I'm just back from the customer. They build surface-mount lines for electronics factories and want a self-driving transport robot to sell with each line. It drives under a shelf cart, lifts it off the floor and brings kitted totes to the line. The robot has a lift deck and a touch screen on a mast. We supply the cart too.

They expect 200 sets a year. Our works cost should stay under €15,000 a set.

- Payload is 300 kg, cart included. The cart holds 16 of their totes, 372 x 300 x 148 mm and up to 14 kg each, every one in its own place.
- Laden, it drives at 1.4 m/s. It lifts the cart 20 mm clear within 6 s.
- With the cart up it is at most 1,100 mm wide and 1,600 mm high, and turns on the spot within 1.6 m. Robot and empty cart weigh under 260 kg.
- Floors are antistatic, with humps and dips of 5 mm.
- It runs 8 hours on a 48 V battery. Their docks have two sprung contacts, one above the other, 146 and 190 mm above the floor and standing 40 mm out, for 20 A.
- Their floor markers park it within 10 mm each way and 1 degree of the cart.
- ISO 3691-4 applies, with people detection to PL d. A dead robot must be pushable.
- The screen lies between 0.95 and 1.35 m up. People will kneel on the robot's edge (800 N), pull on the screen (150 N) and spill coffee on top.
- One technician services it where it stands, so nothing he lifts out may exceed 20 kg.

We are a sheet-metal and machining shop. There is money for a few small moulds only, and our deburring tumbler takes nothing longer than 300 mm.

The designer's answer:

## What the brief comes to in newtons

I allow 150 kg for the robot and 57 kg for the cart. Sixteen full totes add 224 kg, so the cart weighs 281 kg, or 287 as drawn, of the permitted 300. The design case is 150 + 300 = 450 kg, or 4,415 N on the floor. The lift also raises about 20 kg of deck and carrier: 320 x 9.81 = 3,140 N.

## The choices that fix the layout

| Problem | Taken | Weighed against | Why that loses |
|---|---|---|---|
| Grip, empty and laden | Levers share the weight over six wheels | Sprung drive wheels | Laden, 400 N of braking a wheel needs 667 N on each at a friction of 0.6; two such springs carry 1,333 N of the empty robot's 1,472 and leave its casters almost nothing |
| Lifting 60 mm | Two crank shafts | Four screw jacks | Four screws and thrust bearings to keep in step, and end heights that depend on switches |
| Driving both shafts | One motor and a chain | A motor on each | A second servo, gearbox and drive against the cost aim; lost step would tilt the deck |
| Seeing all round | Two lidars at opposite corners | One in the middle of each end | Each would see only 180 degrees and leave the flanks blind |
| Large covers | Vacuum forming | Injection moulding | A 650 x 950 mm mould for 200 a year is beyond the tooling money |

## Grip that grows with the load

On each side a rocker carries the drive wheel and the rear caster. A shackle ties its nose to a beam with the front caster. With the load central, each of the six wheels carries a sixth: 4,415 / 6 = 736 N. The stops allow the drive wheel about 7 mm up or down.

- **Drive.** A 400 W servo through 20:1 gives 24 N m rated, or 240 N at a 100 mm wheel radius. Accelerating at 0.5 m/s² with 2% rolling drag takes 450 x 0.5 + 88 = 313 N; the two wheels give 480 N. Top speed is 900 deg/s, or 1.57 m/s.
- **Brakes.** 2 N m x 20 / 0.1 m = 400 N a wheel, so 800 / 450 = 1.8 m/s².
- **Bearings.** The wheel runs on its own pair of 6205 bearings, so the gearbox carries torque only.

## Sixty millimetres, held without torque

Cranks with 30 mm throw push four cam followers up under the carrier. At half stroke they need 3,140 x 0.03 = 94 N m. A 200 W servo, a 160:1 gearbox and a 17/56 gear pair give 139 N m, limited by the gearbox. Half a turn at 34 deg/s takes 5.3 s.

Both ends of the stroke are dead centres, where the load needs no torque. A crank 5 degrees short costs only 0.1 mm of height.

- Gear key, 8 x 7 x 50, at rated torque: 11,100 N / (42 x 3 mm) = 88 MPa.
- Crank journal, 20 mm, under an even load: 785 N x 48.6 mm / 785 mm³ = 49 MPa.
- Chain, driving the rear shaft: 47 N m / 0.0406 m = 1.2 kN.

Four 20 mm posts in ball bushes guide the deck.

## Finding the cart from 18 mm off

Two cones on the deck rise into 42 mm holes in the cart. A 3 mm tip finds such a hole from 19.5 mm off. The rear cone stands 315 mm behind the turning centre, so 1 degree adds 5.5 mm; the worst error is √(15.5² + 10²) = 18.4 mm. Lowered, the cones pass 13 mm under the parked cart.

The cart's two middle bearers rest on rubber pads. At even load each end sees 736 N x 160 mm / 1,860 mm³ = 63 MPa, in tube with a 2 mm wall.

The cart sensors on the two front posts can't see whether the rear cone has seated, and a laden cart could slide off its tip. So a third sensor, in the ledge behind the deck, looks up at the cart's rear bearer. That is 64 mm away when the cart is down, and 87 mm when it stands on the tip. The sensor is set to 75 mm, and the robot drives off only when it sees the bearer; its reading on the bright tube is to be tested.

## A waist to look through, under a top that gets knelt on

The lidars look out through a slot between lower and upper body, so the waist is set back 75 mm. The upper body therefore overhangs. A 6 mm aluminium ceiling on sixteen M8 pillars carries it, and twenty M5 pillars carry a 6 mm top plate. The plastic cover between them isn't the beam.

The mast stands on two aluminium knees. A 150 N sideways pull at the screen puts 62 N m on each tongue, 41 x 16 mm: 62,000 / 1,750 = 35 MPa. The two M8 screws under each knee have only 8 mm of lever: 71 N m / (2 x 0.008 m) = 4.4 kN each.

A wiper round the deck and a collar round the mast keep spills out. What passes falls on the ceiling and the lift plate, which has four drains outside the frame walls.

## Pieces, materials and what each process asks

| Pieces | Material | Process |
|---|---|---|
| Frame plates | S235 | Laser-cut with tabs that set their places, welded; pivot seats machined afterwards |
| Rockers, beams | 6061, 30 mm | Milled |
| Lift plate | 6061, 10 mm | Laser-cut; dowel holes routed in one set-up, since they set the gear centres |
| Shafts, axles, cranks | C45 | Turned or milled; a shaft's key seats cut in one set-up, so its cranks are in phase |
| Lift gear, pinion | 42CrMo4 | Hobbed, induction hardened |
| Upper cover, mast shells | ABS | Vacuum-formed with 3 degrees of draft, routed |
| Light band | PC | The same |
| Head halves, camera panel | ABS | Injection moulded, in small moulds |
| Tyres | TPU | Moulded onto the hubs, into 24 pockets each |
| Corner panels | 304, 1.5 mm | Laser-cut, rolled, polished |
| Cart | 304 tube and sheet | Sawn or laser-cut, TIG welded |

Base plates and covers too long for the tumbler are to get a small chamfer on the router where hands meet them; only the cart's aprons have it in the model yet.

Motors, gearboxes, bearings, casters, chain, battery, drives, safety controller, lidars, cameras and display are bought.

## Leads, build and service

Power runs mostly low in the frame and signals mostly on the lift plate. The drive motors' leads hang in slack loops at the rockers; the leads of the screen and the mast's cameras climb between its uprights.

The frame is welded, machined and coated first. Rockers and beams are built on the bench and slid onto their stubs. Then come the power tray, lift plate, lift, waist, upper body, mast and deck. The battery goes in near the end.

Fuses, drives and contactors sit on a tray that draws out through the nose once the nose panel is off, eight plugs are pulled and two screws undone. The deck lifts off to uncover the lift and the computer. The battery slides out at the tail, once its door is off and the bumper on the door unplugged.

## Check against the brief

- **Payload 300 kg, 16 totes:** met. The cart as drawn is about 63 kg, 54 of it steel, and 63 + 224 = 287 kg; four shelves have four bays each, 412 x 357 mm. A loaded trial is still due.
- **1.4 m/s:** met, 1.57.
- **Lift 20 mm in 6 s:** met, 25 mm in 5.3 s.
- **Width, height:** met. 902 mm over the cart's panels, 1,028 with its casters swung outward; 1,447 high, or 1,485 with totes on the top shelf.
- **Turning within 1.6 m:** met, 1.46 m with casters at their worst.
- **Mass under 260 kg:** estimated at 207, or about 233 if every piece comes out as drawn; to be weighed. At 233 the brakes still give 1.7 m/s².
- **5 mm humps and dips:** the travel suffices, 7 mm at the drive wheel. To be tested, because five freedoms can't seat six wheels on a twisted floor; the grip left with one caster in the air must be worked out first.
- **Antistatic floor:** antistatic tread and shelf mats; to be tested. The cart's casters and the deck's pads must be specified antistatic too, and the paint, glue and PTFE-lined bushes between pads and tyres bridged, to earth the cart.
- **8 hours:** 48 V x 30 Ah = 1,440 Wh against 160 W x 8 h = 1,280 Wh; the mean draw is to be tested. Aged to 80%, the pack lasts only 7.2 h: it must grow, or the buyer must allow charging within the shift.
- **Dock:** met, bars centred at 146 and 190 mm. The bumper stands 20 mm ahead of them, less than the contacts' 40. The contactor takes 100 A and the main switch 63; the battery's charge port must be ordered for 20.
- **Parking error:** met at the cones, 18.4 of 19.5 mm, if a jig holds the welded lugs within 1 mm, and at the posts of the cart sensors. They stand 22.5 mm from the cart, and 10 mm too far with 1 degree of twist takes up 10 + 4.4 mm; 10 mm nearer, they would strike it. 22.5 - 14.4 leaves 8 mm, of which their sensors need 5 and the welded cart's own error may take the rest. A cart caster that points inward leaves 23 mm beside the robot, and the parking error takes 10 + 8.3 mm at the robot's tail. So carts may be parked with their casters any way; a cart 20 mm narrower on each side would leave only 3 mm.
- **ISO 3691-4, PL d:** parts chosen for it. The level of the whole stop chain, and the blind strips behind the cart's legs, which stand in the lidars' view, are to be worked out, then tested.
- **Pushing when dead:** a held button opens the wheel brakes from a separate battery; to be tested.
- **Screen height:** met, 1,092 to 1,222 mm.
- **800 N on the edge:** 0.17 x 800 N x 140 mm / 132 mm³ = 144 MPa in the ledge beside the deck; to be tested, first on the narrow strip ahead of the mast. Ahead of each speaker only 17 mm of plate is left, and sees 0.17 x 800 N x 123 mm / 102 mm³ = 164 MPa. A 5 mm plate would see 236 MPa there, too near the alloy's yield of 240 MPa to kneel on. The ceiling below takes the load 70 mm outside its pillars; its stress and theirs under that 56 N m are still to be calculated.
- **150 N on the screen:** 35 MPa at the knees; the whole mast is to be tested.
- **Spills:** to be tested.
- **20 kg in service:** met; the battery is heaviest at 17 kg.
- **€15,000:** not costed; quotes for the bought parts are needed before release. One lift motor, formed covers and side walls that fit either side serve it.

Two weak spots remain. The tail backs under carts, so the battery door carries a bumper like the nose's, but both cover only creep speed. Backing stops are ramped at 1 m/s², because the tyres grip less that way. Both stay open until the lidars' fields are set to suit: from 1.4 m/s, backing takes 1.4² / 2 = 0.98 m plus reaction time.

design.py (build123d, millimetres) builds the pieces and their assembly, and ends with product, the parts list, where each made piece names the folder of its shop programs. Its other words: bodies: what moves as one, the first standing still; joins: how the copies of a body hold; joints: a tree, each at 0 in the pose drawn; loose: taken away before the rest moves; stops: copies that meet at the end of a range; loops: pins that close a linkage; couples: gears, screws, belts and cables; followers: pushed along until they touch; rolls: how it runs on the floor; cables: drawn only; order: each copy with the way it comes from, and how far; show: about six seconds of the product at work; along: threaded on before the wire is fixed; carries: the load of its use; yearly: how many are made in a year; spec: the ratings, loads, sizes and flows of such a product; drives: what moves each axis; tools: tool points with their payload; unit: two parts of one bought reducer or screw; tolerances: datums, sizes and fits that matter, by piece. Part 1 of 5:

FILE: design.py
"""Lifting transport robot with a screen mast, carrying its shelf cart. The nose points to -y; the deck is up."""

import functools
import math
from collections import namedtuple

from build123d import *


UP, DOWN, RIGHT, LEFT, BACK, FRONT = (0, 0, 1), (0, 0, -1), (1, 0, 0), (-1, 0, 0), (0, 1, 0), (0, -1, 0)
SIDES = (1, -1)
CUT = Mode.SUBTRACT
PITCH = {3: 0.5, 4: 0.7, 5: 0.8, 6: 1, 8: 1.25, 10: 1.5, 12: 1.75}
TAP_DRILL = {3: 2.5, 4: 3.3, 5: 4.2, 6: 5, 8: 6.8, 10: 8.5, 12: 10.2}
CLEAR = {3: 3.4, 4: 4.5, 5: 5.5, 6: 6.6, 8: 9}
SINK = {4: 8.96, 5: 11.2, 6: 13.44, 8: 17.92}  # ISO 10642
LEAD_IN = 0.5
EDGE_BREAK, THIN_EDGE_BREAK = 0.4, 0.25  # chamfer on cut edges that a hand meets: on plates, and on sheet under 2 thick
Fold = namedtuple("Fold", "plane path t radii")  # bent sheet: its middle line, thickness and inside radii


def four(x, y, cx=0, cy=0):
    return [(cx + i * x, cy + j * y) for j in (-1, 1) for i in SIDES]


def pair(x, y=0):
    return [(x, y), (-x, y)]


def circle_of(d, count, first=45):
    return [(d / 2 * math.cos(a), d / 2 * math.sin(a)) for a in (math.radians(first + k * 360 / count) for k in range(count))]


# Base, outside
HALF_W, HALF_L, CORNER_R = 325, 475, 105
GROUND, NOSE_Z, SILL_Z, BAND_Z, COVER_TOP = 30, 55, 212, 277, 343
SEAM, SHELL, DRAFT, SHELL_EDGE_R = 0.5, 3, 3, 5.5
PANEL_T, SIDE_T, CORNER_T, CEILING_T, GASKET_T, TOP_T = 3, 2, 1.5, 6, 1, 6
TOP_Z = COVER_TOP + GASKET_T + TOP_T
CEILING_TOP = BAND_Z + SHELL
CEILING_Z = CEILING_TOP - CEILING_T
GASKET_INSET, TOP_INSET = 10, 14
WAIST_X, WAIST_Y, WAIST_R = 250, 398, 70
NOTCH_W, NOTCH_TOP = 82, 296
STOP_Z, STOP_HOLE = 320, 22.3  # IEC 60947-5-1 panel hole
STOP_SINK, STOP_COLLAR, STOP_WAY, STOP_BRACKET_T, STOP_BRACKET_W, STOP_BRACKET_SCREWS = 4.5, 28, 31, 5, 142, pair(59, -446)
LIDAR_AT, LIDAR_W, LIDAR_Z, LIDAR_H, LIDAR_PLUG = (260, -410), 80, 164, 95, 52
LIDAR_PLAY, SILL_CORNER_X, SILL_CORNER_SCREWS = 1.5, 203, pair(52)
CHARGE_Z, BAR_L, BAR_H, BAR_T, BAR_PITCH, BAR_SCREW_X = 168, 152, 22, 8, 44, 55
CHARGE_W, CHARGE_H, CHARGE_T, CHARGE_STUD_X, BAR_SEAT, SLEEVE_D = 162, 74, 14, 92, 7, 7
DOCK_SCREWS, DOCK_SCREW_SINK, BUMPER_T = pair(66), 2.5, 24
SPEAKER_AT, SPEAKER_D, GRILLE_W, GRILLE_REAR, GRILLE_T = (151, -416), 50, 370, -378, 1.5
MAST_Z, MAST_SEAL_W, MAST_SEAL_H = TOP_Z + GRILLE_T, 5, 10
POST_AT, POST_W, POST_D, POST_H, POST_R, POST_SCREW_X = (225, -375), 40, 25, 65, 3, 13.5
POST_BORE, POST_FOOT_T, POST_CAP_W, POST_CAP_H, POST_CAP_GRIP = 14, 3, 52, 24, 14
SEAT_AT, SEAT_D, SEAT_NUT, SEAT_TAIL, SEAT_WAY = (-143, 438), 18, 24, 43, 30  # the sensor that looks up at the cart's rear bearer
DECK_X, DECK_FRONT, DECK_REAR, DECK_R, DECK_GAP = 285, -325, 411, 60, 4
DECK_Y, DECK_HALF = (DECK_FRONT + DECK_REAR) / 2, (DECK_REAR - DECK_FRONT) / 2
DECK_Z, DECK_T, PAD_T, SKIRT_T, SKIRT_DROP = 408, 8, 4, 3, 57
WIPER_W, WIPER_H, LIP_PRESS = 5, 7, 0.3

# Mast and head
MAST_HALF, MAST_FRONT, MAST_SPLIT, MAST_REAR, MAST_R = 112.5, -440, -402, -374, 24
FLARE_Z, NECK_Z, FLARE_FRONT, FLARE_SIDE = 986, 1056, 18, 14
PANEL_TOP, REAR_SHELL_TOP, MAST_TOP, PANEL_FLANGE = 1049, 1214, 1240, 8
HEAD_AT, HEAD_TILT = (0, -444, 1157), 22
HEAD_W, HEAD_H, HEAD_T, HEAD_R, HEAD_EDGE_R, HEAD_BACK_R, BEZEL_T = 305, 200, 40, 32, 10, 6, 14
SCREEN_W, SCREEN_H, DISPLAY_T = 225, 141, 12
FACE_W, FACE_Z, FACE_R, LENS_Z, LENS_D = 132, 833, 22, 925, 14
POCKET_W, POCKET_OUT, POCKET_Z, SLOT_H = 104, 14, (840, 862, 895), 11
START_Z, START_D, PANEL_GAP = 382, 16, 0.4
VESA = four(37.5, 37.5)  # VESA 75
HEAD_SCREWS, DISPLAY_BOSSES = four(133, 70), four(131, 35)
UPRIGHT_X, UPRIGHT_W, UPRIGHT_D, UPRIGHT_WALL, UPRIGHT_Z, UPRIGHT_TOP = 74, 25, 50, 4, 338, 1074
MAST_BLOCK_Z, MAST_SCREW_Z, SPOT_FACE = (490, 790), (465, 750, 1030), 0.5
CAMERA_BRACKET_T, CAMERA_BRACKET_Z, HEAD_BRACKET_T, HEAD_BRACKET_Z = 1.5, 895, 4, (1005, 1058)
HEAD_MOUNTS, HEAD_CABLE_WAY = four(60, 42), 40
BLOCK_W, BLOCK_L, BLOCK_T = 24, 40, 10

# Cart, as lifted
CART_X, CART_FRONT, CART_REAR, CART_TOP, CART_LIFT = 431, -321, 431, 1447, 25
TUBE, BAR, TUBE_WALL, TUBE_R = 38, 25, 1.2, 2
CART_Z = DECK_Z + DECK_T + PAD_T
CART_Y = (CART_FRONT + CART_REAR) / 2
SHELF_TOPS, SHELF_T, MAT_T = (473, 760, 1060, 1360), 0.8, 2
SHELF_X, SHELF_Y = CART_X + (TUBE - BAR) / 2, (CART_REAR - CART_FRONT + TUBE - BAR) / 2
BEARER_SPAN, BEARER_WALL, BEARER_R = 310, 2, 3  # the two middle bearers lie on the ends of the deck's pads
BEARER_Y = (CART_FRONT, CART_Y - BEARER_SPAN, CART_Y + BEARER_SPAN, CART_REAR)
LUG_W, LUG_T, LUG_REACH, LUG_HOLE, CONE_D, CONE_H, CONE_LAND = 100, 5, 31, 42, 40, 26, 10
CONES = [(0, CART_Y - DECK_Y + s * (BEARER_SPAN - TUBE / 2 - LUG_REACH)) for s in SIDES]
SILL_TUBE_L, RUNNER_L, RUNNER_Z, CART_CASTER_Y = 835, 900, 172, 425
LEG_Y, STRUT_Y, APRON_Z, APRON_T = (CART_FRONT, 329), (-95, 110), (255, 414), 1
APRON_L, APRON_H = LEG_Y[1] - LEG_Y[0] + TUBE - 8, APRON_Z[1] - APRON_Z[0]
CART_WHEEL_D, CART_TRAIL, PLUG_T, COLLAR_H, BUSH_HOLE, STEM_L = 100, 32, 4, 10, 18, 20
TOTE_W, TOTE_L, TOTE_H = 372, 300, 148

# Frame
FLOOR_T, WALL_T, WALL_X, FLANGE_X, LIFT_PLATE_T = 4, 5, 182, 145, 10
FLOOR_TOP, WALL_TOP, FRAME_Y, BAY_X = GROUND + FLOOR_T, SILL_Z - LIFT_PLATE_T, HALF_L - PANEL_T, WALL_X - WALL_T
CROSS_WALL_Y, WING_Y, WING_Z, WING_ARCH, WING_SCREWS = (-62, 130), 270, (50, 190), (296, 148), [(290, 156), (290, 176)]
TAB_W, TAB_PLAY, TAB_X, TAB_Y, TAB_Z = 30, 0.2, 80, (-400, -170, 170, 400), (75, 165)  # the plates are tabbed into each other for welding
CASTER_X, CASTER_Y, CASTER_H, CASTER_D, CASTER_TRAIL, CASTER_PLATE_L, CASTER_PLATE_T = 251, 380, 105, 75, 27, 70, 10
CASTER_BOLTS = four(35, 25)
COVER_MID, COVER_SCREW, COVER_POST_W = (GROUND + SILL_Z - SEAM) / 2, 55, 52
COVER_SCREW_Z = (COVER_MID - COVER_SCREW, COVER_MID + COVER_SCREW)
CORNER_SCREW_X, CORNER_SCREW_Y = 309, 450
NOSE_SCREWS, BUMPER_STUDS, BUMPER_LEAD = four(162, 45, cy=130), pair(110, 46), (-160, 46)
TAIL_BUMPER_SCREWS, TAIL_BUMPER_LEAD, TAIL_BUMPER_WAY = pair(60, 42), (160, 46), 12  # the lead's plug passes through the way
LIFT_PLATE_SCREWS = [(s * 158, y) for y in (-360, -45, 45, 360) for s in SIDES]
SILL_SCREWS = four(290, 200)
WAIST_PILLAR_X, WAIST_PILLAR_Y, CEILING_X, CEILING_Y = 229.5, 379, 217, 371
WAIST_PILLARS = four(WAIST_PILLAR_X, 80) + four(WAIST_PILLAR_X, 260) + four(190, WAIST_PILLAR_Y) + pair(120, -WAIST_PILLAR_Y) + pair(65, WAIST_PILLAR_Y)
TOP_PILLARS = four(300, 70) + four(300, 210) + four(300, 350) + four(205, 440) + pair(82, 440) + pair(137, -379)
DRAINS = four(197, 140)
BATTERY_W, BATTERY_L, BATTERY_H, RAIL_W, RAIL_T = 240, 332, 150, 25, 3
BATTERY_Y, BATTERY_PLUGS, BATTERY_STEP, FOAM_T = CROSS_WALL_Y[1] + WALL_T + BATTERY_L / 2, [*pair(90, 146), (-90, 116)], 110, 7
BATTERY_KEY_AT, BATTERY_KEY_H = (70, 442), 11
TRAY_Y, TRAY_W, TRAY_L, TRAY_T, TRAY_TOP, TRAY_RAIL_X, TRAY_RAIL_T = -263, 280, 398, 4, 62, 132, 10
TRAY_SCREWS = pair(TRAY_RAIL_X, -450)

# Suspension. On each side a rocker carries the drive wheel and the rear caster, and a shackle ties its nose to the beam
# that carries the front caster. The levers put a third of the weight on the drive wheels, empty or laden, over humps and in dips.
# The shackle stands close to the axle, in the wheel's dish: so the rear casters stay down in a brake stop with all the goods in the front row
PIVOT_Y, PIVOT_Z, PIVOT_D, PIVOT_BOSS, PIVOT_BOLTS, PIVOT_PLATE_T, PIVOT_FACING = 275, 75, 25, 72, circle_of(56, 4), 10, 1
STUB_D, STUB_FLANGE, PIVOT_SLEEVE_D, PIVOT_SLEEVE_Z, PIVOT_FLOAT = 76, 10, 40, (-8, 64), 0.2
LINER_D, LINER_L, LINER_FLANGE = 28, 20, 1.5  # flanged plain bush, ISO 3547
SHACKLE_Y, SHACKLE_L, SHACKLE_W, SHACKLE_T, SHACKLE_EYE, SHACKLE_FLOAT = -63, 40, 24, 10, 14, 0.5
PIN_D, PIN_SEAT, PIN_THREAD = 12, 9, 16  # shoulder screw ISO 7379 12 x 20, M10
ARM_H, ARM_SCREW, NOSE_H = 26, 10, 30
BUFFER_Y, BUFFER_D, BUFFER_H, BUFFER_STUD, BUFFER_THREAD, ROCKER_STOP_T = -80, 20, 10, 10, 13, 15
BUFFER_RISE, BUFFER_FALL = 9, 8  # the gaps over the rocker's buffer and under the beam's
ROCKER_SWING = round(math.degrees(math.atan2(BUFFER_RISE, PIVOT_Y - BUFFER_Y + ROCKER_STOP_T / 2)), 2)

# Drive modules. In a module z runs outward from the rocker's inner face and x to the tail
WHEEL_D, WHEEL_W, TRACK, RIM_D, DRIVE_RATIO = 200, 50, 540, 180, 20
AXLE_Z, ROCKER_X, ROCKER_T, ROCKER_HUB = WHEEL_D / 2, 212, 30, 100
ANCHOR_D, ANCHOR_DEPTH, ANCHOR_COUNT, ANCHOR_ROW = 8, 4, 12, 10
TREAD_Z = (TRACK - WHEEL_W) / 2 - ROCKER_X
BEARINGS = {6204: (20, 28.6, 47, 14), 6205: (25, 33.6, 52, 15), 6905: (25, 30, 42, 9)}  # bore, inner ring, outside, width
SEAT_FIT, JOURNAL_FIT = 0.01, 0.01  # the standing outer rings slide in H7 seats; the turning inner rings are pressed on k6 journals
AXLE_D, AXLE_START, AXLE_SHOULDER, AXLE_BORE, HUB_START, HUB_SEAT, HUB_END, AXLE_KEY_Z = 25, 8, 26, 41, 56, 63, 100, 80
AXLE_RELIEF_D, AXLE_RELIEF_Z = 6, 37
HOUSING_D, HOUSING_FLANGE, HOUSING_BOLTS = 64, 8, circle_of(80, 4)
MOTOR_W, MOTOR_PILOT, MOTOR_SHAFT, MOTOR_BOLTS, MOTOR_FLANGE = 60, 50, 14, circle_of(70, 4), 7  # 60 mm servo flange
GEARBOX_PILOT, GEARBOX_BOLTS, GEARBOX_SHAFT_L, GEARBOX_GRIP = 40, circle_of(52, 4), 35, 17  # size 60 planetary face
SHAFT_SOCKET = MOTOR_SHAFT + 0.03  # F8: the gearbox's keyed shaft slides in, and carries torque only
DRIVE_GEARBOX_L, DRIVE_MOTOR_L, LIFT_GEARBOX_L, LIFT_MOTOR_L, BRAKE_L, ENCODER_L = 84, 72, 96, 54, 28, 20
KEYS = {14: (5, 5, 3, 2.3), 20: (6, 6, 3.5, 2.8), 25: (8, 7, 4, 3.3)}  # DIN 6885: width, height, depth in shaft and hub
CLAMP_X, CLAMP_Z = 11, 13
CRANK_KEY_L, SPROCKET_KEY_L, WHEEL_KEY_L, GEAR_KEY_L = 20, 28, 32, 50
CAP_T, CAP_THREAD, HUB_THREAD, LIP_D = 6, 13, 17, 40

# Lift
THROW, SHAFT_Z = 30, 287
ROLLER_D, ROLLER_STUD, ROLLER_THREAD = 32, 25, 14  # KR32
CHAIN_PITCH, SPROCKET_TEETH, CHAIN_SPAN, CHAIN_X, LINK_H = 12.7, 20, 32, 126, 11.8  # ISO 606 08B-1
SHAFT_SPAN = CHAIN_SPAN * CHAIN_PITCH - 0.2  # the chain goes on slack, and its slipper is then raised
SHAFT_Y = (DECK_Y - SHAFT_SPAN / 2, DECK_Y + SHAFT_SPAN / 2)
SPROCKET_SCREW = 16
SPROCKET_R = CHAIN_PITCH / 2 / math.sin(math.pi / SPROCKET_TEETH)
SHAFT_D, JOURNAL_D, SHOULDER_X, PILLOW_T, CRANK_X, CRANK_T, CRANK_HUB = 25, 20, 138, 20, 161, 25, 42
PILLOW_FOOT, PILLOW_SCREW, PILLOW_DOWEL = 16, 49, 61
PILLOW_SCREWS, PILLOW_DOWELS = pair(PILLOW_SCREW, PILLOW_T / 2), pair(PILLOW_DOWEL, PILLOW_T / 2)
DOWEL_HOLE, DOWEL_DEPTH, DOWEL_SLIP, DOWEL_SLOT, END_FLOAT = 5.98, 8, 6.05, 7, 0.3
MODULE, PINION_TEETH, GEAR_TEETH, BACKLASH, LIFT_RATIO = 2, 17, 56, 0.12, 160
GEAR_X, GEAR_W, GEAR_L, GEAR_HUB, LIFT_FACE_X, MOTOR_SEAT = 90, 20, 52, 45, 48, 14
PINION_START, PINION_END, PINION_TEETH_Z, PINION_SHOULDER = 5, 58, (20, 44), 28  # along the gearbox's shaft, from its face
PINION_JOURNALS = ((PINION_START, PINION_START + BEARINGS[6905][3]), (PINION_END - BEARINGS[6905][3], PINION_END))
BRACKET_L, BRACKET_HALF, BRACKET_CHEEK, BRACKET_THROAT, DRIVER_WAY = PINION_END + END_FLOAT, 33, 46, 47, 7.5
BRACKET_SCREWS, BRACKET_DOWELS = four(PILLOW_SCREW, 21, cy=BRACKET_L / 2), pair(PILLOW_SCREW, BRACKET_L / 2)
PINION_COVER_T, PINION_COVER_SCREWS = 2, pair(27)
PINION_Y = SHAFT_Y[0] + MODULE * (PINION_TEETH + GEAR_TEETH) / 2
GEAR_KEY_X, SPROCKET_KEY_X, CRANK_KEY_X = GEAR_X - GEAR_L / 2, CHAIN_X - 10, CRANK_X + 12
CARRIER_W, CARRIER_H, CARRIER_L = 25, 60, 670
CARRIER_X, CARRIER_Z = CRANK_X + CRANK_T + 2 + CARRIER_W / 2, DECK_Z - CARRIER_H
SHOE_T, SHOE_SCREW = CARRIER_Z - SHAFT_Z - THROW - ROLLER_D / 2, 56
GUIDE_X, GUIDE_SPAN, GUIDE_D, FOOT_BORE, TIE_W, TIE_T = 105, 298, 20, 19.96, 56, 10
GUIDES, TIE_SCREWS = four(GUIDE_X, GUIDE_SPAN, cy=DECK_Y), four(CARRIER_X, 15)
BUSH_L, BUSH_FLANGE, BUSH_BOLTS, FOOT_BOLTS, FOOT_FLANGE = 42, 8, circle_of(43, 4), circle_of(47, 3, 90), 8
BUSH_TOP, BUSH_RING_T, GUIDE_SPIGOT, GUIDE_POCKET = CARRIER_Z - TIE_T, 5, 6, GUIDE_D + 0.1
OVERRUN = 1.5  # from each dead centre of the cranks to the deck's hard stop
FOOT_H, GUIDE_L = BUSH_TOP - BUSH_L - 2 * THROW - OVERRUN - SILL_Z, BUSH_TOP + OVERRUN - SILL_Z
DECK_SCREWS = [(s * CARRIER_X, y) for y in (-300, -100, 100, 300) for s in SIDES]
PAD_X, SKIRT_SCREW_X, SKIRT_SCREW_Y = 243, 150, (25, 260)
LIMIT_AT, LIMIT_D, LIMIT_NOSE, LIMIT_TAIL = (-GUIDE_X, 300), 12, 12, 30
LIMIT_Z = [BUSH_TOP - (BUSH_FLANGE + BUSH_RING_T) / 2 - drop for drop in (0, 2 * THROW)]
LIMIT_SCREWS, SLIPPER_Y, SLIPPER_W, SLIPPER_TRAVEL = pair(11, -18), 110, 20, 25
SLIPPER_SCREWS, SLIPPER_FOOT_SCREWS = pair(18, 16), [(18, s * 18) for s in SIDES]
KNEE_Y, KNEE_L, KNEE_T, KNEE_SCREW, TONGUE_TOP, TONGUE_SCREW_Z = -342, 86, 16, 24, 455, (358, 440)
SOLE_W, SOLE_T, SOLE_SCREWS = 60, 10, four(19, 32)
FRONT_WAY = -272
GROMMETS, GROMMET_HOLE = [(0, FRONT_WAY), (-112, -31), (-28, -215), (-30, 243)], 44  # all lie well under the deck

# Electrics: width, length, height, places, the sockets on top, and how far it is turned
Unit = namedtuple("Unit", "w l h z places sockets turn", defaults=(0,))
HARNESS_PLUGS = ("charge", "lift", "right", "release", "rails", "control", "left", "battery")
UNITS = {
    "Servo drive": Unit(72, 120, 36, TRAY_TOP, [(92, -150), (-92, -150), (0, -150)], [(22, 45), (0, 45), (-22, 45), (-18, -45), (18, -45), (-18, 0), (18, 0), (0, 20)]),
    "Fuse panel": Unit(76, 90, 40, TRAY_TOP, [(-86, -402)], [(x, y) for y in (30, 0, -30) for x in (-20, 20)]),
    "Converter 24 V": Unit(72, 90, 34, TRAY_TOP, [(-96, -283)], [(18, 0), (-18, 30)]),
    "Converter 12 V": Unit(72, 90, 30, TRAY_TOP, [(-21, -283)], [(0, 30), (0, -32)]),
    "Release battery": Unit(46, 90, 60, TRAY_TOP, [(41, -283)], [(0, 30), (0, -30)]),
    "Precharge resistor": Unit(28, 50, 16, TRAY_TOP, [(81, -283)], [(0, 18), (0, -18)]),
    "Precharge relay": Unit(30, 34, 36, TRAY_TOP, [(112, -313)], [(0, -11.5), (0, 11.5), (0, 0)]),
    "Release relay": Unit(30, 34, 44, TRAY_TOP, [(112, -253)], [(0, -11.5), (0, 11.5), (0, 0)]),
    "Contactor": Unit(54, 50, 58, TRAY_TOP, [(-16, -381), (42, -381), (100, -381)], [(17, 10), (-17, 10), (0, -14)]),
    "Harness connector": Unit(32, 140, 30, TRAY_TOP, [(40, -436)], [(x, 60 - 17 * k) for x in (8, -8) for k in range(len(HARNESS_PLUGS))], 90),
    "Computer": Unit(150, 110, 52, SILL_Z, [(-55, 150)], [(16 * k, y) for y in (-42, 42) for k in range(-4, 5)]),
    "Safety controller": Unit(84, 100, 52, SILL_Z, [(68, 150)], [(x, y) for y in (-38, -13, 38, 13) for x in (-30, -10, 10, 30)]),
    "Modem": Unit(110, 60, 26, SILL_Z, [(0, 310)], [(-36, -18), (12, -18), (36, -18), (-12, -18)]),
}
EAR, EAR_T, SOCKET_H = 12, 3, 8
MOTION_BOARD, MOTION_AT, LIGHT_BOARD, LIGHT_AT, BOARD_T, BOARD_LIFT, BOARD_EDGE = (96, 76), (-100, 34), (84, 76), (70, 34), 1.6, 10, 4.5
MOTION_PLUGS = {"supply": (-26, 31), "top": (-11, 31), "bottom": (4, 31), "computer": (24, 31), "left": (-11, -31), "right": (4, -31), "drives": (24, -31), "lights": (38, 14), "rear": (-26, -31)}
LIGHT_PLUGS = {"supply": (-26, 31), "bus": (24, 31), "right": (-24, -31), "front": (-8, -31), "rear": (8, -31), "left": (24, -31)}
CAMERA_H, CAMERA_SCREWS, DEPTH_SCREWS, LIDAR_SCREWS = 20, pair(8, 21), pair(22.5, 14), pair(18, 4)
SPEAKER_SCREWS, LIDAR_BRACKET_SCREWS = pair(33), [(426, 95), (426, 140)]  # the latter lie beyond the end of the caster's arm
LIDAR_JACKS, LIDAR_GAP = [(0, -30), *pair(30, 22)], 2  # on the bench the scan plane is levelled on three set screws, and two screws draw the lidar down on them
SPACER_ENDS, TOP_PILLAR = {3: (6, 9), 4: (6, 9), 5: (8, 10), 8: (10, 14)}, COVER_TOP - SHELL - CEILING_TOP  # stud and tapped depth
SENSOR_H, CONTACT_L, ANTENNA_Z, ANTENNA_L, SIDE_STRIP, END_STRIP = 24, 34, 470, 100, 600, 330
DUCT_H, DUCT_WALL = 40, 1.5
SWITCH_HOLES, SWITCH_D, DOCK_SENSOR_T = pair(BAY_X - COVER_POST_W / 2, COVER_MID), 44, 10
SWITCH_L, CHARGE_SOCKET_L, RELEASE_AT = 58, 36, (44, 965)
LIDAR_WAY, WALL_HOLE, POST_HOLE = (-330, 160), 32, 10

# Bent sheet
CORNER_FOLD = Fold(Plane.XY, [(WALL_X + CORNER_T / 2, 437), (WALL_X + CORNER_T / 2, HALF_L - CORNER_T / 2), (HALF_W - CORNER_T / 2, HALF_L - CORNER_T / 2),
                              (HALF_W - CORNER_T / 2, WING_Y + WALL_T + CORNER_T / 2), (300, WING_Y + WALL_T + CORNER_T / 2)], CORNER_T, (CORNER_T, CORNER_R - CORNER_T, CORNER_T))
SIDE_FOLD = Fold(Plane.XZ, [(-16, GROUND + SIDE_T / 2), (-SIDE_T / 2, GROUND + SIDE_T / 2), (-SIDE_T / 2, SILL_Z - SEAM - SIDE_T / 2), (-16, SILL_Z - SEAM - SIDE_T / 2)], SIDE_T, (SIDE_T, SIDE_T))
SKIRT_FOLD = Fold(Plane.XY, [(s * (DECK_X - SKIRT_T / 2), y) for s in SIDES for y in (SEAM, DECK_HALF - SKIRT_T / 2)[::s]], SKIRT_T, (DECK_R - SKIRT_T,) * 2)
WALL_FOLD = Fold(Plane.XZ, [(-WALL_T / 2, FLOOR_TOP), (-WALL_T / 2, WALL_TOP - WALL_T / 2), (FLANGE_X - WALL_X, WALL_TOP - WALL_T / 2)], WALL_T, (WALL_T,))
WING_FOLD = Fold(Plane.XY, [(x, WING_Y + y) for x, ends in ((WALL_X + PIVOT_PLATE_T + WALL_T / 2, (30, WALL_T / 2)), (HALF_W - SIDE_T - WALL_T / 2, (WALL_T / 2, -30))) for y in ends],
                 WALL_T, (WALL_T, WALL_T))
SLIPPER_FOLD = Fold(Plane.XZ, [(28, 1.5), (1.5, 1.5), (1.5, 51)], 3, (3,))
LIDAR_FOLD = Fold(Plane.XZ, [(2, 85), (2, LIDAR_Z - LIDAR_GAP - 2), (126, LIDAR_Z - LIDAR_GAP - 2)], 4, (4,))
LIMIT_FOLD = Fold(Plane.YZ, [(-26, 1), (1, 1), (1, 133)], 2, (2,))


# ---------------------------------------------------------------- features


def at(x=0, y=0, z=0, way=UP, turn=0):
    """A place whose z points along way."""
    return Location(Plane((x, y, z), x_dir=BACK if abs(way[0]) > 0.9 else RIGHT, z_dir=way)) * Rot(0, 0, turn)


def spots(points, z=0, way=UP, on=Location()):
    return [on * at(x, y, z, way) for x, y in points]


def each(frames, *places):
    return [frame * place for frame in frames for place in places]


def pad(w, h, z0, z1, r=0, centres=((0, 0),), mode=Mode.ADD, plane=Plane.XY, turn=0):
    """Extrudes rectangles with corner radius r from z0 to z1."""
    with BuildSketch(plane.offset(z0)) as outline:
        with Locations(*centres):
            if 2 * r >= min(w, h):
                SlotOverall(max(w, h), min(w, h), rotation=turn + 90 * (h > w))
            elif r:
                RectangleRounded(w, h, r, rotation=turn)
            else:
                Rectangle(w, h, rotation=turn)
    extrude(outline.sketch, z1 - z0, dir=plane.z_dir, mode=mode)


def disc(d, z0, z1, centres=((0, 0),), mode=Mode.ADD, plane=Plane.XY):
    with BuildSketch(plane.offset(z0)) as outline:
        with Locations(*centres):
            Circle(d / 2)
    extrude(outline.sketch, z1 - z0, dir=plane.z_dir, mode=mode)


def hexagon(across, z0, z1, mode=Mode.ADD):
    with BuildSketch(Plane.XY.offset(z0)) as outline:
        RegularPolygon(across / 2, 6, major_radius=False)
    extrude(outline.sketch, z1 - z0, mode=mode)


def outline_of(corners, plane=Plane.XY):
    """A sketch through corners (u, v) or (u, v, radius)."""
    with BuildSketch(plane) as outline:
        with BuildLine():
            Polyline(*[c[:2] for c in corners], close=True)
        make_face()
        for u, v, r in (c for c in corners if len(c) > 2 and c[2]):
            fillet(outline.vertices().sort_by_distance((u, v, 0))[0], r)
    return outline.sketch


def prism(corners, z0, z1, mode=Mode.ADD, plane=Plane.XY):
    extrude(outline_of(corners, plane.offset(z0)), z1 - z0, dir=plane.z_dir, mode=mode)


def turned(profile, mode=Mode.ADD):
    """Revolves corners (diameter, z) about z."""
    revolve(outline_of([(d / 2, *rest) for d, *rest in profile], Plane.XZ), Axis.Z, mode=mode)


def holes(places, d, depth, sink=0):
    """Holes that run down from each place, countersunk to the diameter sink."""
    with Locations(*places):
        Cylinder(d / 2, depth, align=(Align.CENTER, Align.CENTER, Align.MAX), mode=CUT)
        if sink:
            Cone(d / 2, sink / 2, (sink - d) / 2, align=(Align.CENTER, Align.CENTER, Align.MAX), mode=CUT)


def countersunk(places, d, depth):
    """Seats for countersunk screws of size d; the wide hole leaves a land in thin sheet."""
    holes(places, d + 1, depth, SINK[d])


def tapped(places, d, depth):
    """Blind threads, with the tap drill three pitches deeper."""
    holes(places, d, depth)
    holes(places, TAP_DRILL[d], depth + 3 * PITCH[d])


def folded(fold, z0, z1):
    """Extrudes the section of a bent sheet along its bends."""
    points = [Vector(*p) for p in fold.path]
    ways = [(b - a).normalized() for a, b in zip(points, points[1:])]
    faces = []
    for side in SIDES:
        corners = []
        for p, a, b, r in zip(points, ways[:1] + ways, ways + ways[-1:], (0, *fold.radii, 0)):
            q = p + Vector(-a.Y - b.Y, a.X + b.X) * (side * fold.t / 2 / (1 + a.dot(b)))
            corners.append((q.X, q.Y, r and r + fold.t * (side * a.cross(b).Z < 0)))
        faces.append(corners)
    prism(faces[0] + faces[1][::-1], z0, z1, plane=fold.plane)


def tube(w, h, wall, length, r):
    pad(w, h, 0, length, r)
    pad(w - 2 * wall, h - 2 * wall, 0, length, max(r - wall, 0), mode=CUT)


def drafted(x, y, r, z0, z1, edge=0, angle=DRAFT):
    """A rounded block that leans in by its draft, with its top edge rounded."""
    with BuildPart() as p:
        pad(2 * x, 2 * y, z0, z1, r)
        draft(p.faces().filter_by(lambda f: abs(f.normal_at().Z) < 0.5), Plane.XY.offset(z0), angle)
        if edge:
            fillet(p.edges().group_by(Axis.Z)[-1], edge)
    return p.part


def plan(inset, z0, z1, mode=Mode.ADD):
    """The base's outline, set in all round."""
    pad(2 * (HALF_W - inset), 2 * (HALF_L - inset), z0, z1, CORNER_R - inset, mode=mode)


# ---------------------------------------------------------------- covers of the base

LEAN = math.tan(math.radians(DRAFT))
HALF_TURNS = [Rot(0, 0, 0), Rot(0, 0, 180)]
STOP_PLACES = [turn * at(0, -HALF_L + (STOP_Z - BAND_Z) * LEAN, STOP_Z, (0, -1, LEAN)) for turn in HALF_TURNS]
STOP_SEATS = each(STOP_PLACES, at(z=-STOP_SINK))
STOP_WEB_TOP, STOP_FOOT_Z = (STOP_SEATS[0] * Pos(0, 18, -STOP_BRACKET_T / 2)).position, CEILING_TOP + STOP_BRACKET_T / 2
STOP_FOLD = Fold(Plane.YZ, [(-433, STOP_FOOT_Z), (STOP_WEB_TOP.Y - (STOP_WEB_TOP.Z - STOP_FOOT_Z) * LEAN, STOP_FOOT_Z), (STOP_WEB_TOP.Y, STOP_WEB_TOP.Z)], STOP_BRACKET_T, (STOP_BRACKET_T,))
CORNER_NUTS = [place for z in COVER_SCREW_Z for place in (at(WALL_X + CORNER_T, CORNER_SCREW_Y, z, RIGHT), at(CORNER_SCREW_X, WING_Y + WALL_T + CORNER_T, z, BACK))]
CHARGE_STUDS = pair(CHARGE_STUD_X, CHARGE_Z)
SKIRT_SCREWS = [*[at(s * SKIRT_SCREW_X, DECK_HALF, DECK_T / 2, BACK) for s in SIDES], *[at(s * DECK_X, y, DECK_T / 2, (s, 0, 0)) for s in SIDES for y in SKIRT_SCREW_Y]]
SIDE_SCREWS = [(s * (WING_Y - 15), z) for s in SIDES for z in COVER_SCREW_Z]
DOOR_SCREWS = [(x, z) for x, _ in SWITCH_HOLES for z in COVER_SCREW_Z]


def make_corner_panel():
    with BuildPart() as p:
        folded(CORNER_FOLD, GROUND, SILL_Z - SEAM)
        holes(CORNER_NUTS, 5.4, CORNER_T)  # for M4 clinch nuts
    return p.part


def end_panel(bottom):
    pad(2 * (WALL_X - SEAM), SILL_Z - SEAM - bottom, 0, PANEL_T, 2, [(0, (SILL_Z - SEAM + bottom) / 2)])


def make_nose_panel():
    with BuildPart() as p:
        end_panel(NOSE_Z)
        pad(CHARGE_W + 1, CHARGE_H + 1, 0, PANEL_T, 4.5, [(0, CHARGE_Z)], CUT)
        holes(spots(CHARGE_STUDS, PANEL_T), 4, PANEL_T)  # flush studs
        countersunk(spots(NOSE_SCREWS, PANEL_T), 4, PANEL_T)
    return p.part


def make_battery_door():
    with BuildPart() as p:
        end_panel(GROUND)
        holes(spots(DOOR_SCREWS, PANEL_T), 6, PANEL_T)
        holes(spots(SWITCH_HOLES, PANEL_T), SWITCH_D + 3, PANEL_T)  # the main switch and the charge socket stand through
        countersunk(spots(TAIL_BUMPER_SCREWS, way=DOWN), 4, PANEL_T)  # from inside, flush before the battery
        holes([at(*TAIL_BUMPER_LEAD, PANEL_T)], TAIL_BUMPER_WAY, PANEL_T)
        pad(30, 5, 0, PANEL_T, 2.5, [(40 * k, 198) for k in range(-3, 4)], CUT)  # vents
    return p.part


def make_side_cover():
    with BuildPart() as p:
        folded(SIDE_FOLD, -WING_Y - WALL_T + SEAM, WING_Y + WALL_T - SEAM)
        pad(20, 10, -20, 0, 0, [(s * (WING_Y + WALL_T), z) for s in SIDES for z in (GROUND, SILL_Z - SEAM)], CUT, Plane.YZ)
        holes([at(0, y, z, RIGHT) for y, z in SIDE_SCREWS], 6, SIDE_T)
    return p.part


def waist(inset, top, reach):
    """The light band's upper face, or with inset its underside: a sill that rises into the waist wall."""
    sill = SHELL - inset
    with BuildPart() as p:
        add(drafted(WAIST_X - inset, WAIST_Y - inset, WAIST_R - inset, 0, top, SHELL_EDGE_R))
        pad(2 * (HALF_W + reach), 2 * (HALF_L + reach), -10 - inset, sill)
        fillet(p.faces().filter_by(Plane.XY).sort_by(Axis.Z)[1].inner_wires()[0].edges(), 4 + inset)
    return p.part


def sill_notch(inset, r):
    """The corner of the sill in which the front lidar stands; it is open to the nose and to the side."""
    diagonal = LIDAR_AT[0] - LIDAR_AT[1] - (LIDAR_W / 2 + LIDAR_PLAY - inset) * math.sqrt(2)
    x, y = SILL_CORNER_X + inset, HALF_W - HALF_L - SILL_CORNER_X - inset
    return [(x, -HALF_L - 10), (x, x - diagonal, r), (y + diagonal, y, r), (HALF_W + 10, y), (HALF_W + 10, -HALF_L - 10)]


def lidar_outline(grow=0):
    half = LIDAR_W / 2 + grow
    return [(half, -half, 32 + grow), (half, half, 12 + grow), (-half, half, 12 + grow), (-half, -half, 32 + grow)]


def make_light_band():
    height = CEILING_Z - SILL_Z - SEAM
    with BuildPart() as p:
        add(waist(0, height + 10, 10))
        add(waist(SHELL, height + 20, 20), mode=CUT)
        plan(0, -1, height, Mode.INTERSECT)
        for s in SIDES:
            prism([(s * x, s * y, *r) for x, y, *r in sill_notch(0, 8)], 0, SHELL + 1, CUT)
        holes(spots(SILL_SCREWS, SHELL), 5.5, SHELL)
    return p.part


def make_sill_corner():
    """Closes the sill round a lidar, and comes away with it."""
    lidar = Pos(0, 0, -LIDAR_Z) * LIDARS[0]
    with BuildPart() as p:
        plan(0, 0, SHELL)
        prism(sill_notch(SEAM, 8), 0, SHELL, Mode.INTERSECT)
        prism(lidar_outline(LIDAR_PLAY), 0, SHELL, CUT, Plane(lidar))
        pad(LIDAR_W + 20, 20, 0, SHELL, 0, [(0, LIDAR_W / 2 + 6)], CUT, Plane(lidar))
        holes(spots(SILL_CORNER_SCREWS, SHELL, on=lidar), 5.5, SHELL)
    return p.part


def make_waist_ceiling():
    """Carries the upper body out over the lidars' slot, and bears a foot or knee on the ledge."""
    with BuildPart() as p:
        plan(SHELL + 1.5, 0, CEILING_T)
        pad(2 * CEILING_X, 2 * CEILING_Y, 0, CEILING_T, 8, mode=CUT)
        pad(216, 34, 0, CEILING_T, 8, [(0, -CEILING_Y)], CUT)  # for the mast's knees
        pad(64, 30, 0, CEILING_T, 8, [(0, CEILING_Y)], CUT)  # for the leads to the tail
        holes(spots(WAIST_PILLARS, CEILING_T), CLEAR[8], CEILING_T)
        countersunk([Pos(0, 0, -CEILING_Z) * place for place in PLACES["Pillar screw with thread lock"] + PLACES["Stop bracket screw with thread lock"]], 5, CEILING_T)
        holes([Pos(0, 0, -CEILING_Z) * place for place in BASE_CAMERA_SCREWS], CLEAR[3], CEILING_T)
        holes([at(x + u, y + v, CEILING_T) for x, y in pair(*SPEAKER_AT) for u, v in SPEAKER_SCREWS], 3, CEILING_T)
    return p.part


def make_stop_bracket():
    """Straddles the camera, and takes a blow on the stop button to the ceiling; the button stands clear of the cover."""
    with BuildPart() as p:
        folded(STOP_FOLD, -STOP_BRACKET_W / 2, STOP_BRACKET_W / 2)
        pad(94, 60, -60, 1, 6, [(0, -48.5)], CUT, Plane(STOP_SEATS[0]))
        holes(STOP_SEATS[:1], STOP_HOLE, STOP_BRACKET_T)
        holes(spots(STOP_BRACKET_SCREWS, CEILING_TOP + STOP_BRACKET_T), 5, STOP_BRACKET_T)
    return p.part


def upright_way(z0, z1):
    pad(183, 53, z0, z1, 6.5, [(0, MAST_SPLIT)], CUT)


def top_openings(z0, z1, speaker=SPEAKER_D + 6):
    """Ways for the deck's skirt, the mast's uprights and the speakers."""
    pad(2 * (DECK_X + DECK_GAP), 2 * (DECK_HALF + DECK_GAP), z0, z1, DECK_R + DECK_GAP, [(0, DECK_Y)], CUT)
    upright_way(z0, z1)
    disc(speaker, z0, z1, pair(*SPEAKER_AT), CUT)


def cover_room(below, edge=3.5):
    """The inside of the upper cover, carried on below its rim."""
    inset = SHELL - below * LEAN
    return drafted(HALF_W - inset, HALF_L - inset, CORNER_R - inset, -below, COVER_TOP - BAND_Z - SHELL, edge)


def make_upper_cover():
    height = COVER_TOP - BAND_Z
    with BuildPart() as p:
        add(drafted(HALF_W, HALF_L, CORNER_R, 0, height, SHELL_EDGE_R))
        add(cover_room(1), mode=CUT)
        top_openings(height - SHELL, height)
        pad(POST_W, 16, height - SHELL, height, 8, pair(*POST_AT), CUT)
        holes([at(*SEAT_AT, height)], SEAT_WAY, SHELL)
        pad(NOTCH_W, 20, 0, NOTCH_TOP - BAND_Z, 0, [(0, -HALF_L), (0, HALF_L)], CUT)
        holes([Pos(0, 0, -BAND_Z) * place * Pos(0, 0, 1) for place in STOP_PLACES], STOP_WAY, SHELL + 2)
        holes([at(s * HALF_W, 0, CEILING_TOP - BAND_Z + CAMERA_H / 2, (s, 0, 0)) for s in SIDES], LENS_D, 2 * SHELL)  # side cameras
        holes(spots(TOP_PILLARS, height), 6.5, SHELL)
    return p.part


def make_seam_gasket():
    """Lies between top plate and cover; the speakers' rims press into it from below."""
    with BuildPart() as p:
        plan(GASKET_INSET, 0, GASKET_T)
        top_openings(0, GASKET_T, SPEAKER_D - 8)
        pad(POST_W, 16, 0, GASKET_T, 8, pair(*POST_AT), CUT)
        holes([at(*SEAT_AT, GASKET_T)], SEAT_WAY, GASKET_T)
        holes(spots(TOP_PILLARS, GASKET_T), 6.5, GASKET_T)
    return p.part


def make_top_plate():
    with BuildPart() as p:
        plan(TOP_INSET, 0, TOP_T)
        top_openings(0, TOP_T)
        countersunk(spots(TOP_PILLARS, TOP_T), 5, TOP_T)
        holes(spots(pair(*POST_AT), TOP_T), POST_HOLE, TOP_T)
        holes([at(*SEAT_AT, TOP_T)], SEAT_D + 0.4, TOP_T)
        holes([at(x + s * POST_SCREW_X, y, TOP_T) for x, y in pair(*POST_AT) for s in SIDES], CLEAR[4], TOP_T)
    return p.part


def make_deck_wiper():
    """A kerb round the top plate's opening, whose lip bears on the deck's skirt over the whole stroke."""
    section = [(DECK_GAP, 0), (DECK_GAP + WIPER_W, 0), (DECK_GAP + WIPER_W, 1.5), (DECK_GAP + 1.5, 2.5), (-LIP_PRESS, WIPER_H), (-LIP_PRESS, WIPER_H - 1.5), (DECK_GAP, 1.5)]
    with BuildPart() as p:
        with BuildSketch(mode=Mode.PRIVATE) as skirt:
            RectangleRounded(2 * DECK_X, 2 * DECK_HALF, DECK_R)
        sweep(outline_of([(DECK_X + u, z) for u, z in section], Plane.XZ), skirt.wire())
    return p.part


def make_speaker_grille():
    """The dark plate on which the mast stands."""
    front, rear, tongue = TOP_INSET - HALF_L, MAST_REAR + MAST_SEAL_W + 1, MAST_HALF + MAST_SEAL_W
    edge = [(GRILLE_W / 2, front, 2), (GRILLE_W / 2, GRILLE_REAR, 4), (tongue, GRILLE_REAR, 4), (tongue - 20, rear, 10)]
    with BuildPart() as p:
        prism(edge + [(-x, *rest) for x, *rest in edge[::-1]], 0, GRILLE_T)
        upright_way(0, GRILLE_T)
        pad(40, 3, 0, GRILLE_T, 1.5, [(x, y + 7 * k) for x, y in pair(*SPEAKER_AT) for k in range(-2, 3)], CUT)
    return p.part


def make_post_foot():
    with BuildPart() as p:
        pad(POST_W + 4, POST_D + 14, 0, POST_FOOT_T, POST_R + 1, [(0, 5)])
        holes([at(z=POST_FOOT_T)], POST_BORE, POST_FOOT_T)
        holes(spots(pair(POST_SCREW_X), POST_FOOT_T), CLEAR[4], POST_FOOT_T)
    return p.part


def make_post_cap():
    """Stands out over the sensor, and guards it."""
    screws = [at(x, POST_CAP_H, z, BACK) for x, z in pair(POST_SCREW_X, POST_D / 2)]
    with BuildPart() as p:
        pad(POST_CAP_W, POST_CAP_H, 0, POST_D, 6, [(0, POST_CAP_H / 2)])
        holes(screws, CLEAR[4], POST_CAP_H)
        holes(screws, 8, POST_CAP_H - POST_CAP_GRIP)
    return p.part


def make_sensor_post():
    with BuildPart() as p:
        pad(POST_W, POST_D, 0, POST_H, POST_R)
        holes([at(z=POST_H)], POST_BORE, POST_H)  # cable way
        tapped(spots(pair(POST_SCREW_X), 0, DOWN) + spots(pair(POST_SCREW_X), POST_H), 4, 9)
    return p.part


def make_charging_block():
    with BuildPart() as p:
        pad(2 * CHARGE_STUD_X + 20, CHARGE_H, 0, CHARGE_T - PANEL_T, 4)
        pad(CHARGE_W, CHARGE_H, 0, CHARGE_T, 4)
        pad(BAR_L + 0.6, BAR_H + 0.6, BAR_SEAT, CHARGE_T, 4.3, [(0, s * BAR_PITCH / 2) for s in SIDES], CUT)
        holes(spots(four(BAR_SCREW_X, BAR_PITCH / 2), CHARGE_T), SLEEVE_D + 0.2, CHARGE_T)
        holes(spots(pair(CHARGE_STUD_X), CHARGE_T), CLEAR[5], CHARGE_T)
        holes(spots(DOCK_SCREWS, CHARGE_T), CLEAR[4], CHARGE_T)
        holes(spots(DOCK_SCREWS, CHARGE_T), 9, DOCK_SCREW_SINK)
    return p.part


def make_charging_bar():
    with BuildPart() as p:
        pad(BAR_L, BAR_H, 0, BAR_T, 4)
        holes(spots(pair(BAR_SCREW_X), BAR_T), 5, BAR_T)
    return p.part


def make_deck():
    with BuildPart() as p:
        pad(2 * (DECK_X - SKIRT_T), 2 * (DECK_HALF - SKIRT_T), 0, DECK_T, DECK_R - 1)
        countersunk(spots(DECK_SCREWS, DECK_T), 6, DECK_T)
        holes(spots(CONES, DECK_T), CLEAR[8], DECK_T)
        tapped([turn * place * Pos(0, 0, -SKIRT_T) for turn in HALF_TURNS for place in SKIRT_SCREWS], 4, 10)
    return p.part


def make_deck_skirt():
    """Bedded on the deck's edge in sealant, which also fills the two seams; its screws lie flush, for the wiper."""
    with BuildPart() as p:
        folded(SKIRT_FOLD, -SKIRT_DROP, DECK_T + 2)
        countersunk(SKIRT_SCREWS, 4, SKIRT_T)
    return p.part


def make_deck_pad():
    with BuildPart() as p:
        pad(56, 686, 0, PAD_T, 12)
    return p.part


def make_deck_cone():
    """Rises into a lug of the cart, draws the cart into place and keeps it from sliding."""
    with BuildPart() as p:
        turned([(0, 0), (CONE_D, 0), (CONE_D, CONE_LAND), (3, CONE_H), (0, CONE_H)])
        tapped([at(way=DOWN)], 8, CONE_LAND)
    return p.part


# ---------------------------------------------------------------- mast and head

HEAD = at(*HEAD_AT, (0, -math.cos(math.radians(HEAD_TILT)), math.sin(math.radians(HEAD_TILT))))
MAST = at(0, MAST_SPLIT, 0)
HEAD_ON_MAST = MAST.inverse() * HEAD
FRONT_DEPTH, REAR_DEPTH = MAST_SPLIT - MAST_FRONT, MAST_REAR - MAST_SPLIT
POCKET_TILT = math.degrees(math.atan2(POCKET_OUT, POCKET_Z[1] - POCKET_Z[0]))
SLOT_Z = (POCKET_Z[0] + POCKET_Z[1]) / 2
MAST_DEPTH_CAMERA = Pos(0, -FRONT_DEPTH - POCKET_OUT / 2, SLOT_Z) * Rot(POCKET_TILT, 0, 0) * Pos(0, SHELL + 1, CAMERA_H / 2) * Rot(0, 180, 0)
MAST_CAMERA = Pos(0, -FRONT_DEPTH + SEAM, LENS_Z - CAMERA_H / 2)
MAST_CAMERA_SCREWS = spots(DEPTH_SCREWS, -CAMERA_BRACKET_T, DOWN, MAST_DEPTH_CAMERA) + spots(CAMERA_SCREWS, -CAMERA_BRACKET_T, DOWN, MAST_CAMERA)


def slanted_leg(place, end, t):
    """For a bracket on the uprights' front faces: the bend, and the end of a leg that lies under place."""
    tip, way, y = (place * Pos(0, end, -t / 2)).position, place.y_axis.direction, -(UPRIGHT_D + t) / 2
    return [(y, tip.Z + (y - tip.Y) * way.Z / way.Y), (tip.Y, tip.Z)]


SHELF_Z = LENS_Z - (CAMERA_H + CAMERA_BRACKET_T) / 2
CAMERA_FOLD = Fold(Plane.YZ, [(-10, SHELF_Z), (-(UPRIGHT_D + CAMERA_BRACKET_T) / 2, SHELF_Z), *slanted_leg(MAST_DEPTH_CAMERA, 8, CAMERA_BRACKET_T)], CAMERA_BRACKET_T, (CAMERA_BRACKET_T,) * 2)

HEAD_FOLD = Fold(Plane.YZ, [(-(UPRIGHT_D + HEAD_BRACKET_T) / 2, HEAD_BRACKET_Z[0] - 12), *slanted_leg(HEAD_ON_MAST * Pos(0, 0, -HEAD_T), 52, HEAD_BRACKET_T)], HEAD_BRACKET_T, (4,))


def on_uprights(levels, t):
    return [at(s * UPRIGHT_X, -UPRIGHT_D / 2 - t, z, FRONT) for z in levels for s in SIDES]


def flare(z, amount, inset=0):
    """How far the neck stands out at height z, on a face that lies inset under the skin."""
    share = max(z - FLARE_Z, 0) / (NECK_Z - FLARE_Z)
    return amount * share ** 2 - inset * math.hypot(1, 2 * amount * share / (NECK_Z - FLARE_Z))


def mast_corners(z, side, inset=0, past=0):
    """Half of the mast's section: side -1 is the front. It runs on past the parting."""
    half = MAST_HALF + flare(z, FLARE_SIDE, inset)
    depth = FRONT_DEPTH + flare(z, FLARE_FRONT, inset) if side < 0 else REAR_DEPTH - inset
    return [(s * x, side * y, r) for s in SIDES for x, y, r in [(half + past * LEAN, -past, 0), (half - depth * LEAN, depth, MAST_R - inset)][::s]]


FLARE_LEVELS = [FLARE_Z + k * (NECK_Z - FLARE_Z) / 4 for k in range(5)]


def mast_body(side, inset=0, past=0, beyond=0):
    with BuildPart() as p:
        prism(mast_corners(FLARE_Z, side, inset, past), MAST_Z + SEAM - beyond, FLARE_Z)
        loft([outline_of(mast_corners(z, side, inset, past), Plane.XY.offset(z)) for z in FLARE_LEVELS])
        prism(mast_corners(NECK_Z, side, inset, past), NECK_Z, MAST_TOP + beyond)
    return p.part


def head_seat():
    """Cuts the slanted seat in which the head lies."""
    low, back = -HEAD_H / 2 - PANEL_GAP, -HEAD_T - PANEL_GAP
    prism([(low, 100), (low, back, HEAD_BACK_R), (200, back), (200, 100)], -HEAD_W / 2, HEAD_W / 2, CUT, Plane(HEAD_ON_MAST * at(way=RIGHT)))


def panel_outline(grow, mode):
    """The camera panel seen from the front: round below, open to the head above."""
    pad(FACE_W + 2 * grow, 600, 0, 100, FACE_R + grow, [(0, FACE_Z - grow + 300)], mode, Plane.XZ)


def make_mast_front_shell():
    with BuildPart() as p:
        add(mast_body(-1))
        add(mast_body(-1, SHELL, 1, 1), mode=CUT)
        head_seat()
        panel_outline(PANEL_GAP, CUT)
        holes([at(0, -FRONT_DEPTH, START_Z, FRONT)], START_D + 0.2, SHELL)
    return p.part


def make_mast_rear_shell():
    with BuildPart() as p:
        add(mast_body(1, 0, -SEAM))
        add(mast_body(1, SHELL, 1, 1), mode=CUT)
        head_seat()
        pad(400, 400, REAR_SHELL_TOP, MAST_TOP, mode=CUT)
        for d, depth in ((5.5, SHELL), (9, SPOT_FACE)):
            holes([at(s * UPRIGHT_X, REAR_DEPTH, z, BACK) for s in SIDES for z in MAST_SCREW_Z], d, depth)
        for d, depth in ((START_D + 0.2, SHELL), (START_D + 5, SPOT_FACE)):  # for the brake release button
            holes([at(RELEASE_AT[0], REAR_DEPTH, RELEASE_AT[1], BACK)], d, depth)
    return p.part


def make_mast_seal():
    """The collar round the mast's foot."""
    with BuildPart() as p:
        for inset, mode in ((-MAST_SEAL_W, Mode.ADD), (0, CUT)):
            prism(mast_corners(MAST_Z, -1, inset) + mast_corners(MAST_Z, 1, inset)[2:0:-1], 0, MAST_SEAL_H, mode)
        chamfer(p.faces().sort_by(Axis.Z)[-1].outer_wire().edges(), 3)
    return p.part


def neck_layer(outer, inner, top=PANEL_TOP, bottom=FACE_Z - 60):
    """A layer of the mast's front between two depths under the skin."""
    with BuildPart() as p:
        with BuildSketch(Plane.YZ):
            with BuildLine():
                levels = [FLARE_Z + k * (top - FLARE_Z) / 4 for k in range(5)]
                a, b = ([(-FRONT_DEPTH - flare(z, FLARE_FRONT, inset), z) for z in levels] for inset in (outer, inner))
                Spline(*a)
                Spline(*b)
                Line(a[-1], b[-1])
                Polyline(a[0], (a[0][0], bottom), (b[0][0], bottom), b[0])
            make_face()
        extrude(amount=FACE_W, both=True)
    return p.part


def camera_pocket(inset):
    """The wedge under which the depth camera looks down, or with inset the room in it."""
    low, tip, high = POCKET_Z
    slopes = [POCKET_OUT / (tip - low), POCKET_OUT / (tip - high)]
    sunk = [inset * math.hypot(1, slope) for slope in slopes]
    apex = (sunk[0] - sunk[1]) / (slopes[0] - slopes[1])
    roots = [(inset - FRONT_DEPTH, tip + (depth - POCKET_OUT - inset) / slope) for slope, depth in zip(slopes, sunk)]
    with BuildPart() as p:
        prism([roots[0], (sunk[0] - FRONT_DEPTH - POCKET_OUT - apex * slopes[0], tip + apex, 5 - inset), roots[1]], -POCKET_W, POCKET_W, plane=Plane.YZ)
        prism([(s * (POCKET_W / 2 - inset - lean), y - FRONT_DEPTH) for s in SIDES for lean, y in [(0, SHELL), (3, -POCKET_OUT)][::s]], low - 10, high + 10, Mode.INTERSECT)
    return p.part


def make_camera_panel():
    with BuildPart() as p:
        add(neck_layer(0, SHELL + 1))
        panel_outline(0, Mode.INTERSECT)
        add(neck_layer(SHELL, SHELL + 1.2))  # glue flange
        panel_outline(PANEL_FLANGE, Mode.INTERSECT)
        add(camera_pocket(0))
        add(camera_pocket(SHELL), mode=CUT)
        extrude(camera_pocket(SHELL).faces().sort_by(Axis.Y)[-1], 2, dir=BACK, mode=CUT)
        pad(NOTCH_W, SLOT_H, 0, 100, SLOT_H / 2, [(0, SLOT_Z)], CUT, Plane.XZ)
        holes([at(0, -FRONT_DEPTH, LENS_Z, FRONT)], LENS_D + 1, SHELL + 2, LENS_D + 4)
    return p.part


def make_camera_bracket():
    with BuildPart() as p:
        folded(CAMERA_FOLD, -34, 34)
        pad(2 * UPRIGHT_X + 20, 22, UPRIGHT_D / 2, UPRIGHT_D / 2 + CAMERA_BRACKET_T, 4, [(0, CAMERA_BRACKET_Z)], plane=Plane.XZ)
        holes(on_uprights([CAMERA_BRACKET_Z], CAMERA_BRACKET_T), 5.5, CAMERA_BRACKET_T)
        holes(MAST_CAMERA_SCREWS, CLEAR[3], CAMERA_BRACKET_T)
    return p.part


def make_head_bracket():
    with BuildPart() as p:
        folded(HEAD_FOLD, -UPRIGHT_X - 11, UPRIGHT_X + 11)
        holes(on_uprights(HEAD_BRACKET_Z, HEAD_BRACKET_T), 5.5, HEAD_BRACKET_T)
        holes(spots(HEAD_MOUNTS, -HEAD_T, on=HEAD_ON_MAST), 4, HEAD_BRACKET_T)
        holes([HEAD_ON_MAST * at(z=-HEAD_T)], HEAD_CABLE_WAY, HEAD_BRACKET_T)
    return p.part


def make_mast_block():
    with BuildPart() as p:
        pad(BLOCK_W, BLOCK_L, 0, BLOCK_T, 3)
        holes([at(z=BLOCK_T)], 5, BLOCK_T)
    return p.part


def head_half(side, inset=0):
    """The bezel's side (1) or the back's side (-1) of the head, drafted from their parting."""
    depth, edge = (BEZEL_T, HEAD_EDGE_R) if side > 0 else (HEAD_T - BEZEL_T, HEAD_BACK_R)
    return at(z=-BEZEL_T, way=(0, 0, side)) * drafted(HEAD_W / 2 - inset, HEAD_H / 2 - inset, HEAD_R - inset, 0, depth - inset, edge - inset, 1.5)


def bosses(centres, z0, d0, z1, d1, mode=Mode.ADD):
    with Locations(*spots(centres, z0)):
        Cone(d0 / 2, d1 / 2, z1 - z0, align=(Align.CENTER, Align.CENTER, Align.MIN), mode=mode)


def make_head_bezel():
    with BuildPart() as p:
        add(head_half(1))
        add(head_half(1, SHELL), mode=CUT)
        pad(SCREEN_W + 1, SCREEN_H + 1, -SHELL, 0, 3, mode=CUT)
        chamfer(p.faces().sort_by(Axis.Z)[-1].inner_wires()[0].edges(), 1)
        bosses(HEAD_SCREWS, -BEZEL_T, 9.5, -SHELL, 10)  # for inserts
        bosses(DISPLAY_BOSSES, -SHELL - DISPLAY_T, 9.5, -SHELL, 10)
        holes(spots(HEAD_SCREWS, -BEZEL_T, DOWN) + spots(DISPLAY_BOSSES, -SHELL - DISPLAY_T, DOWN), 5, 6)
        bosses(HEAD_SCREWS + DISPLAY_BOSSES, -10, 4.8, -SHELL, 4.5, CUT)
    return p.part


def screw_wells():
    with BuildPart() as p:
        bosses(HEAD_SCREWS, -HEAD_T, 10, -BEZEL_T - SHELL, 9)
    return p.part
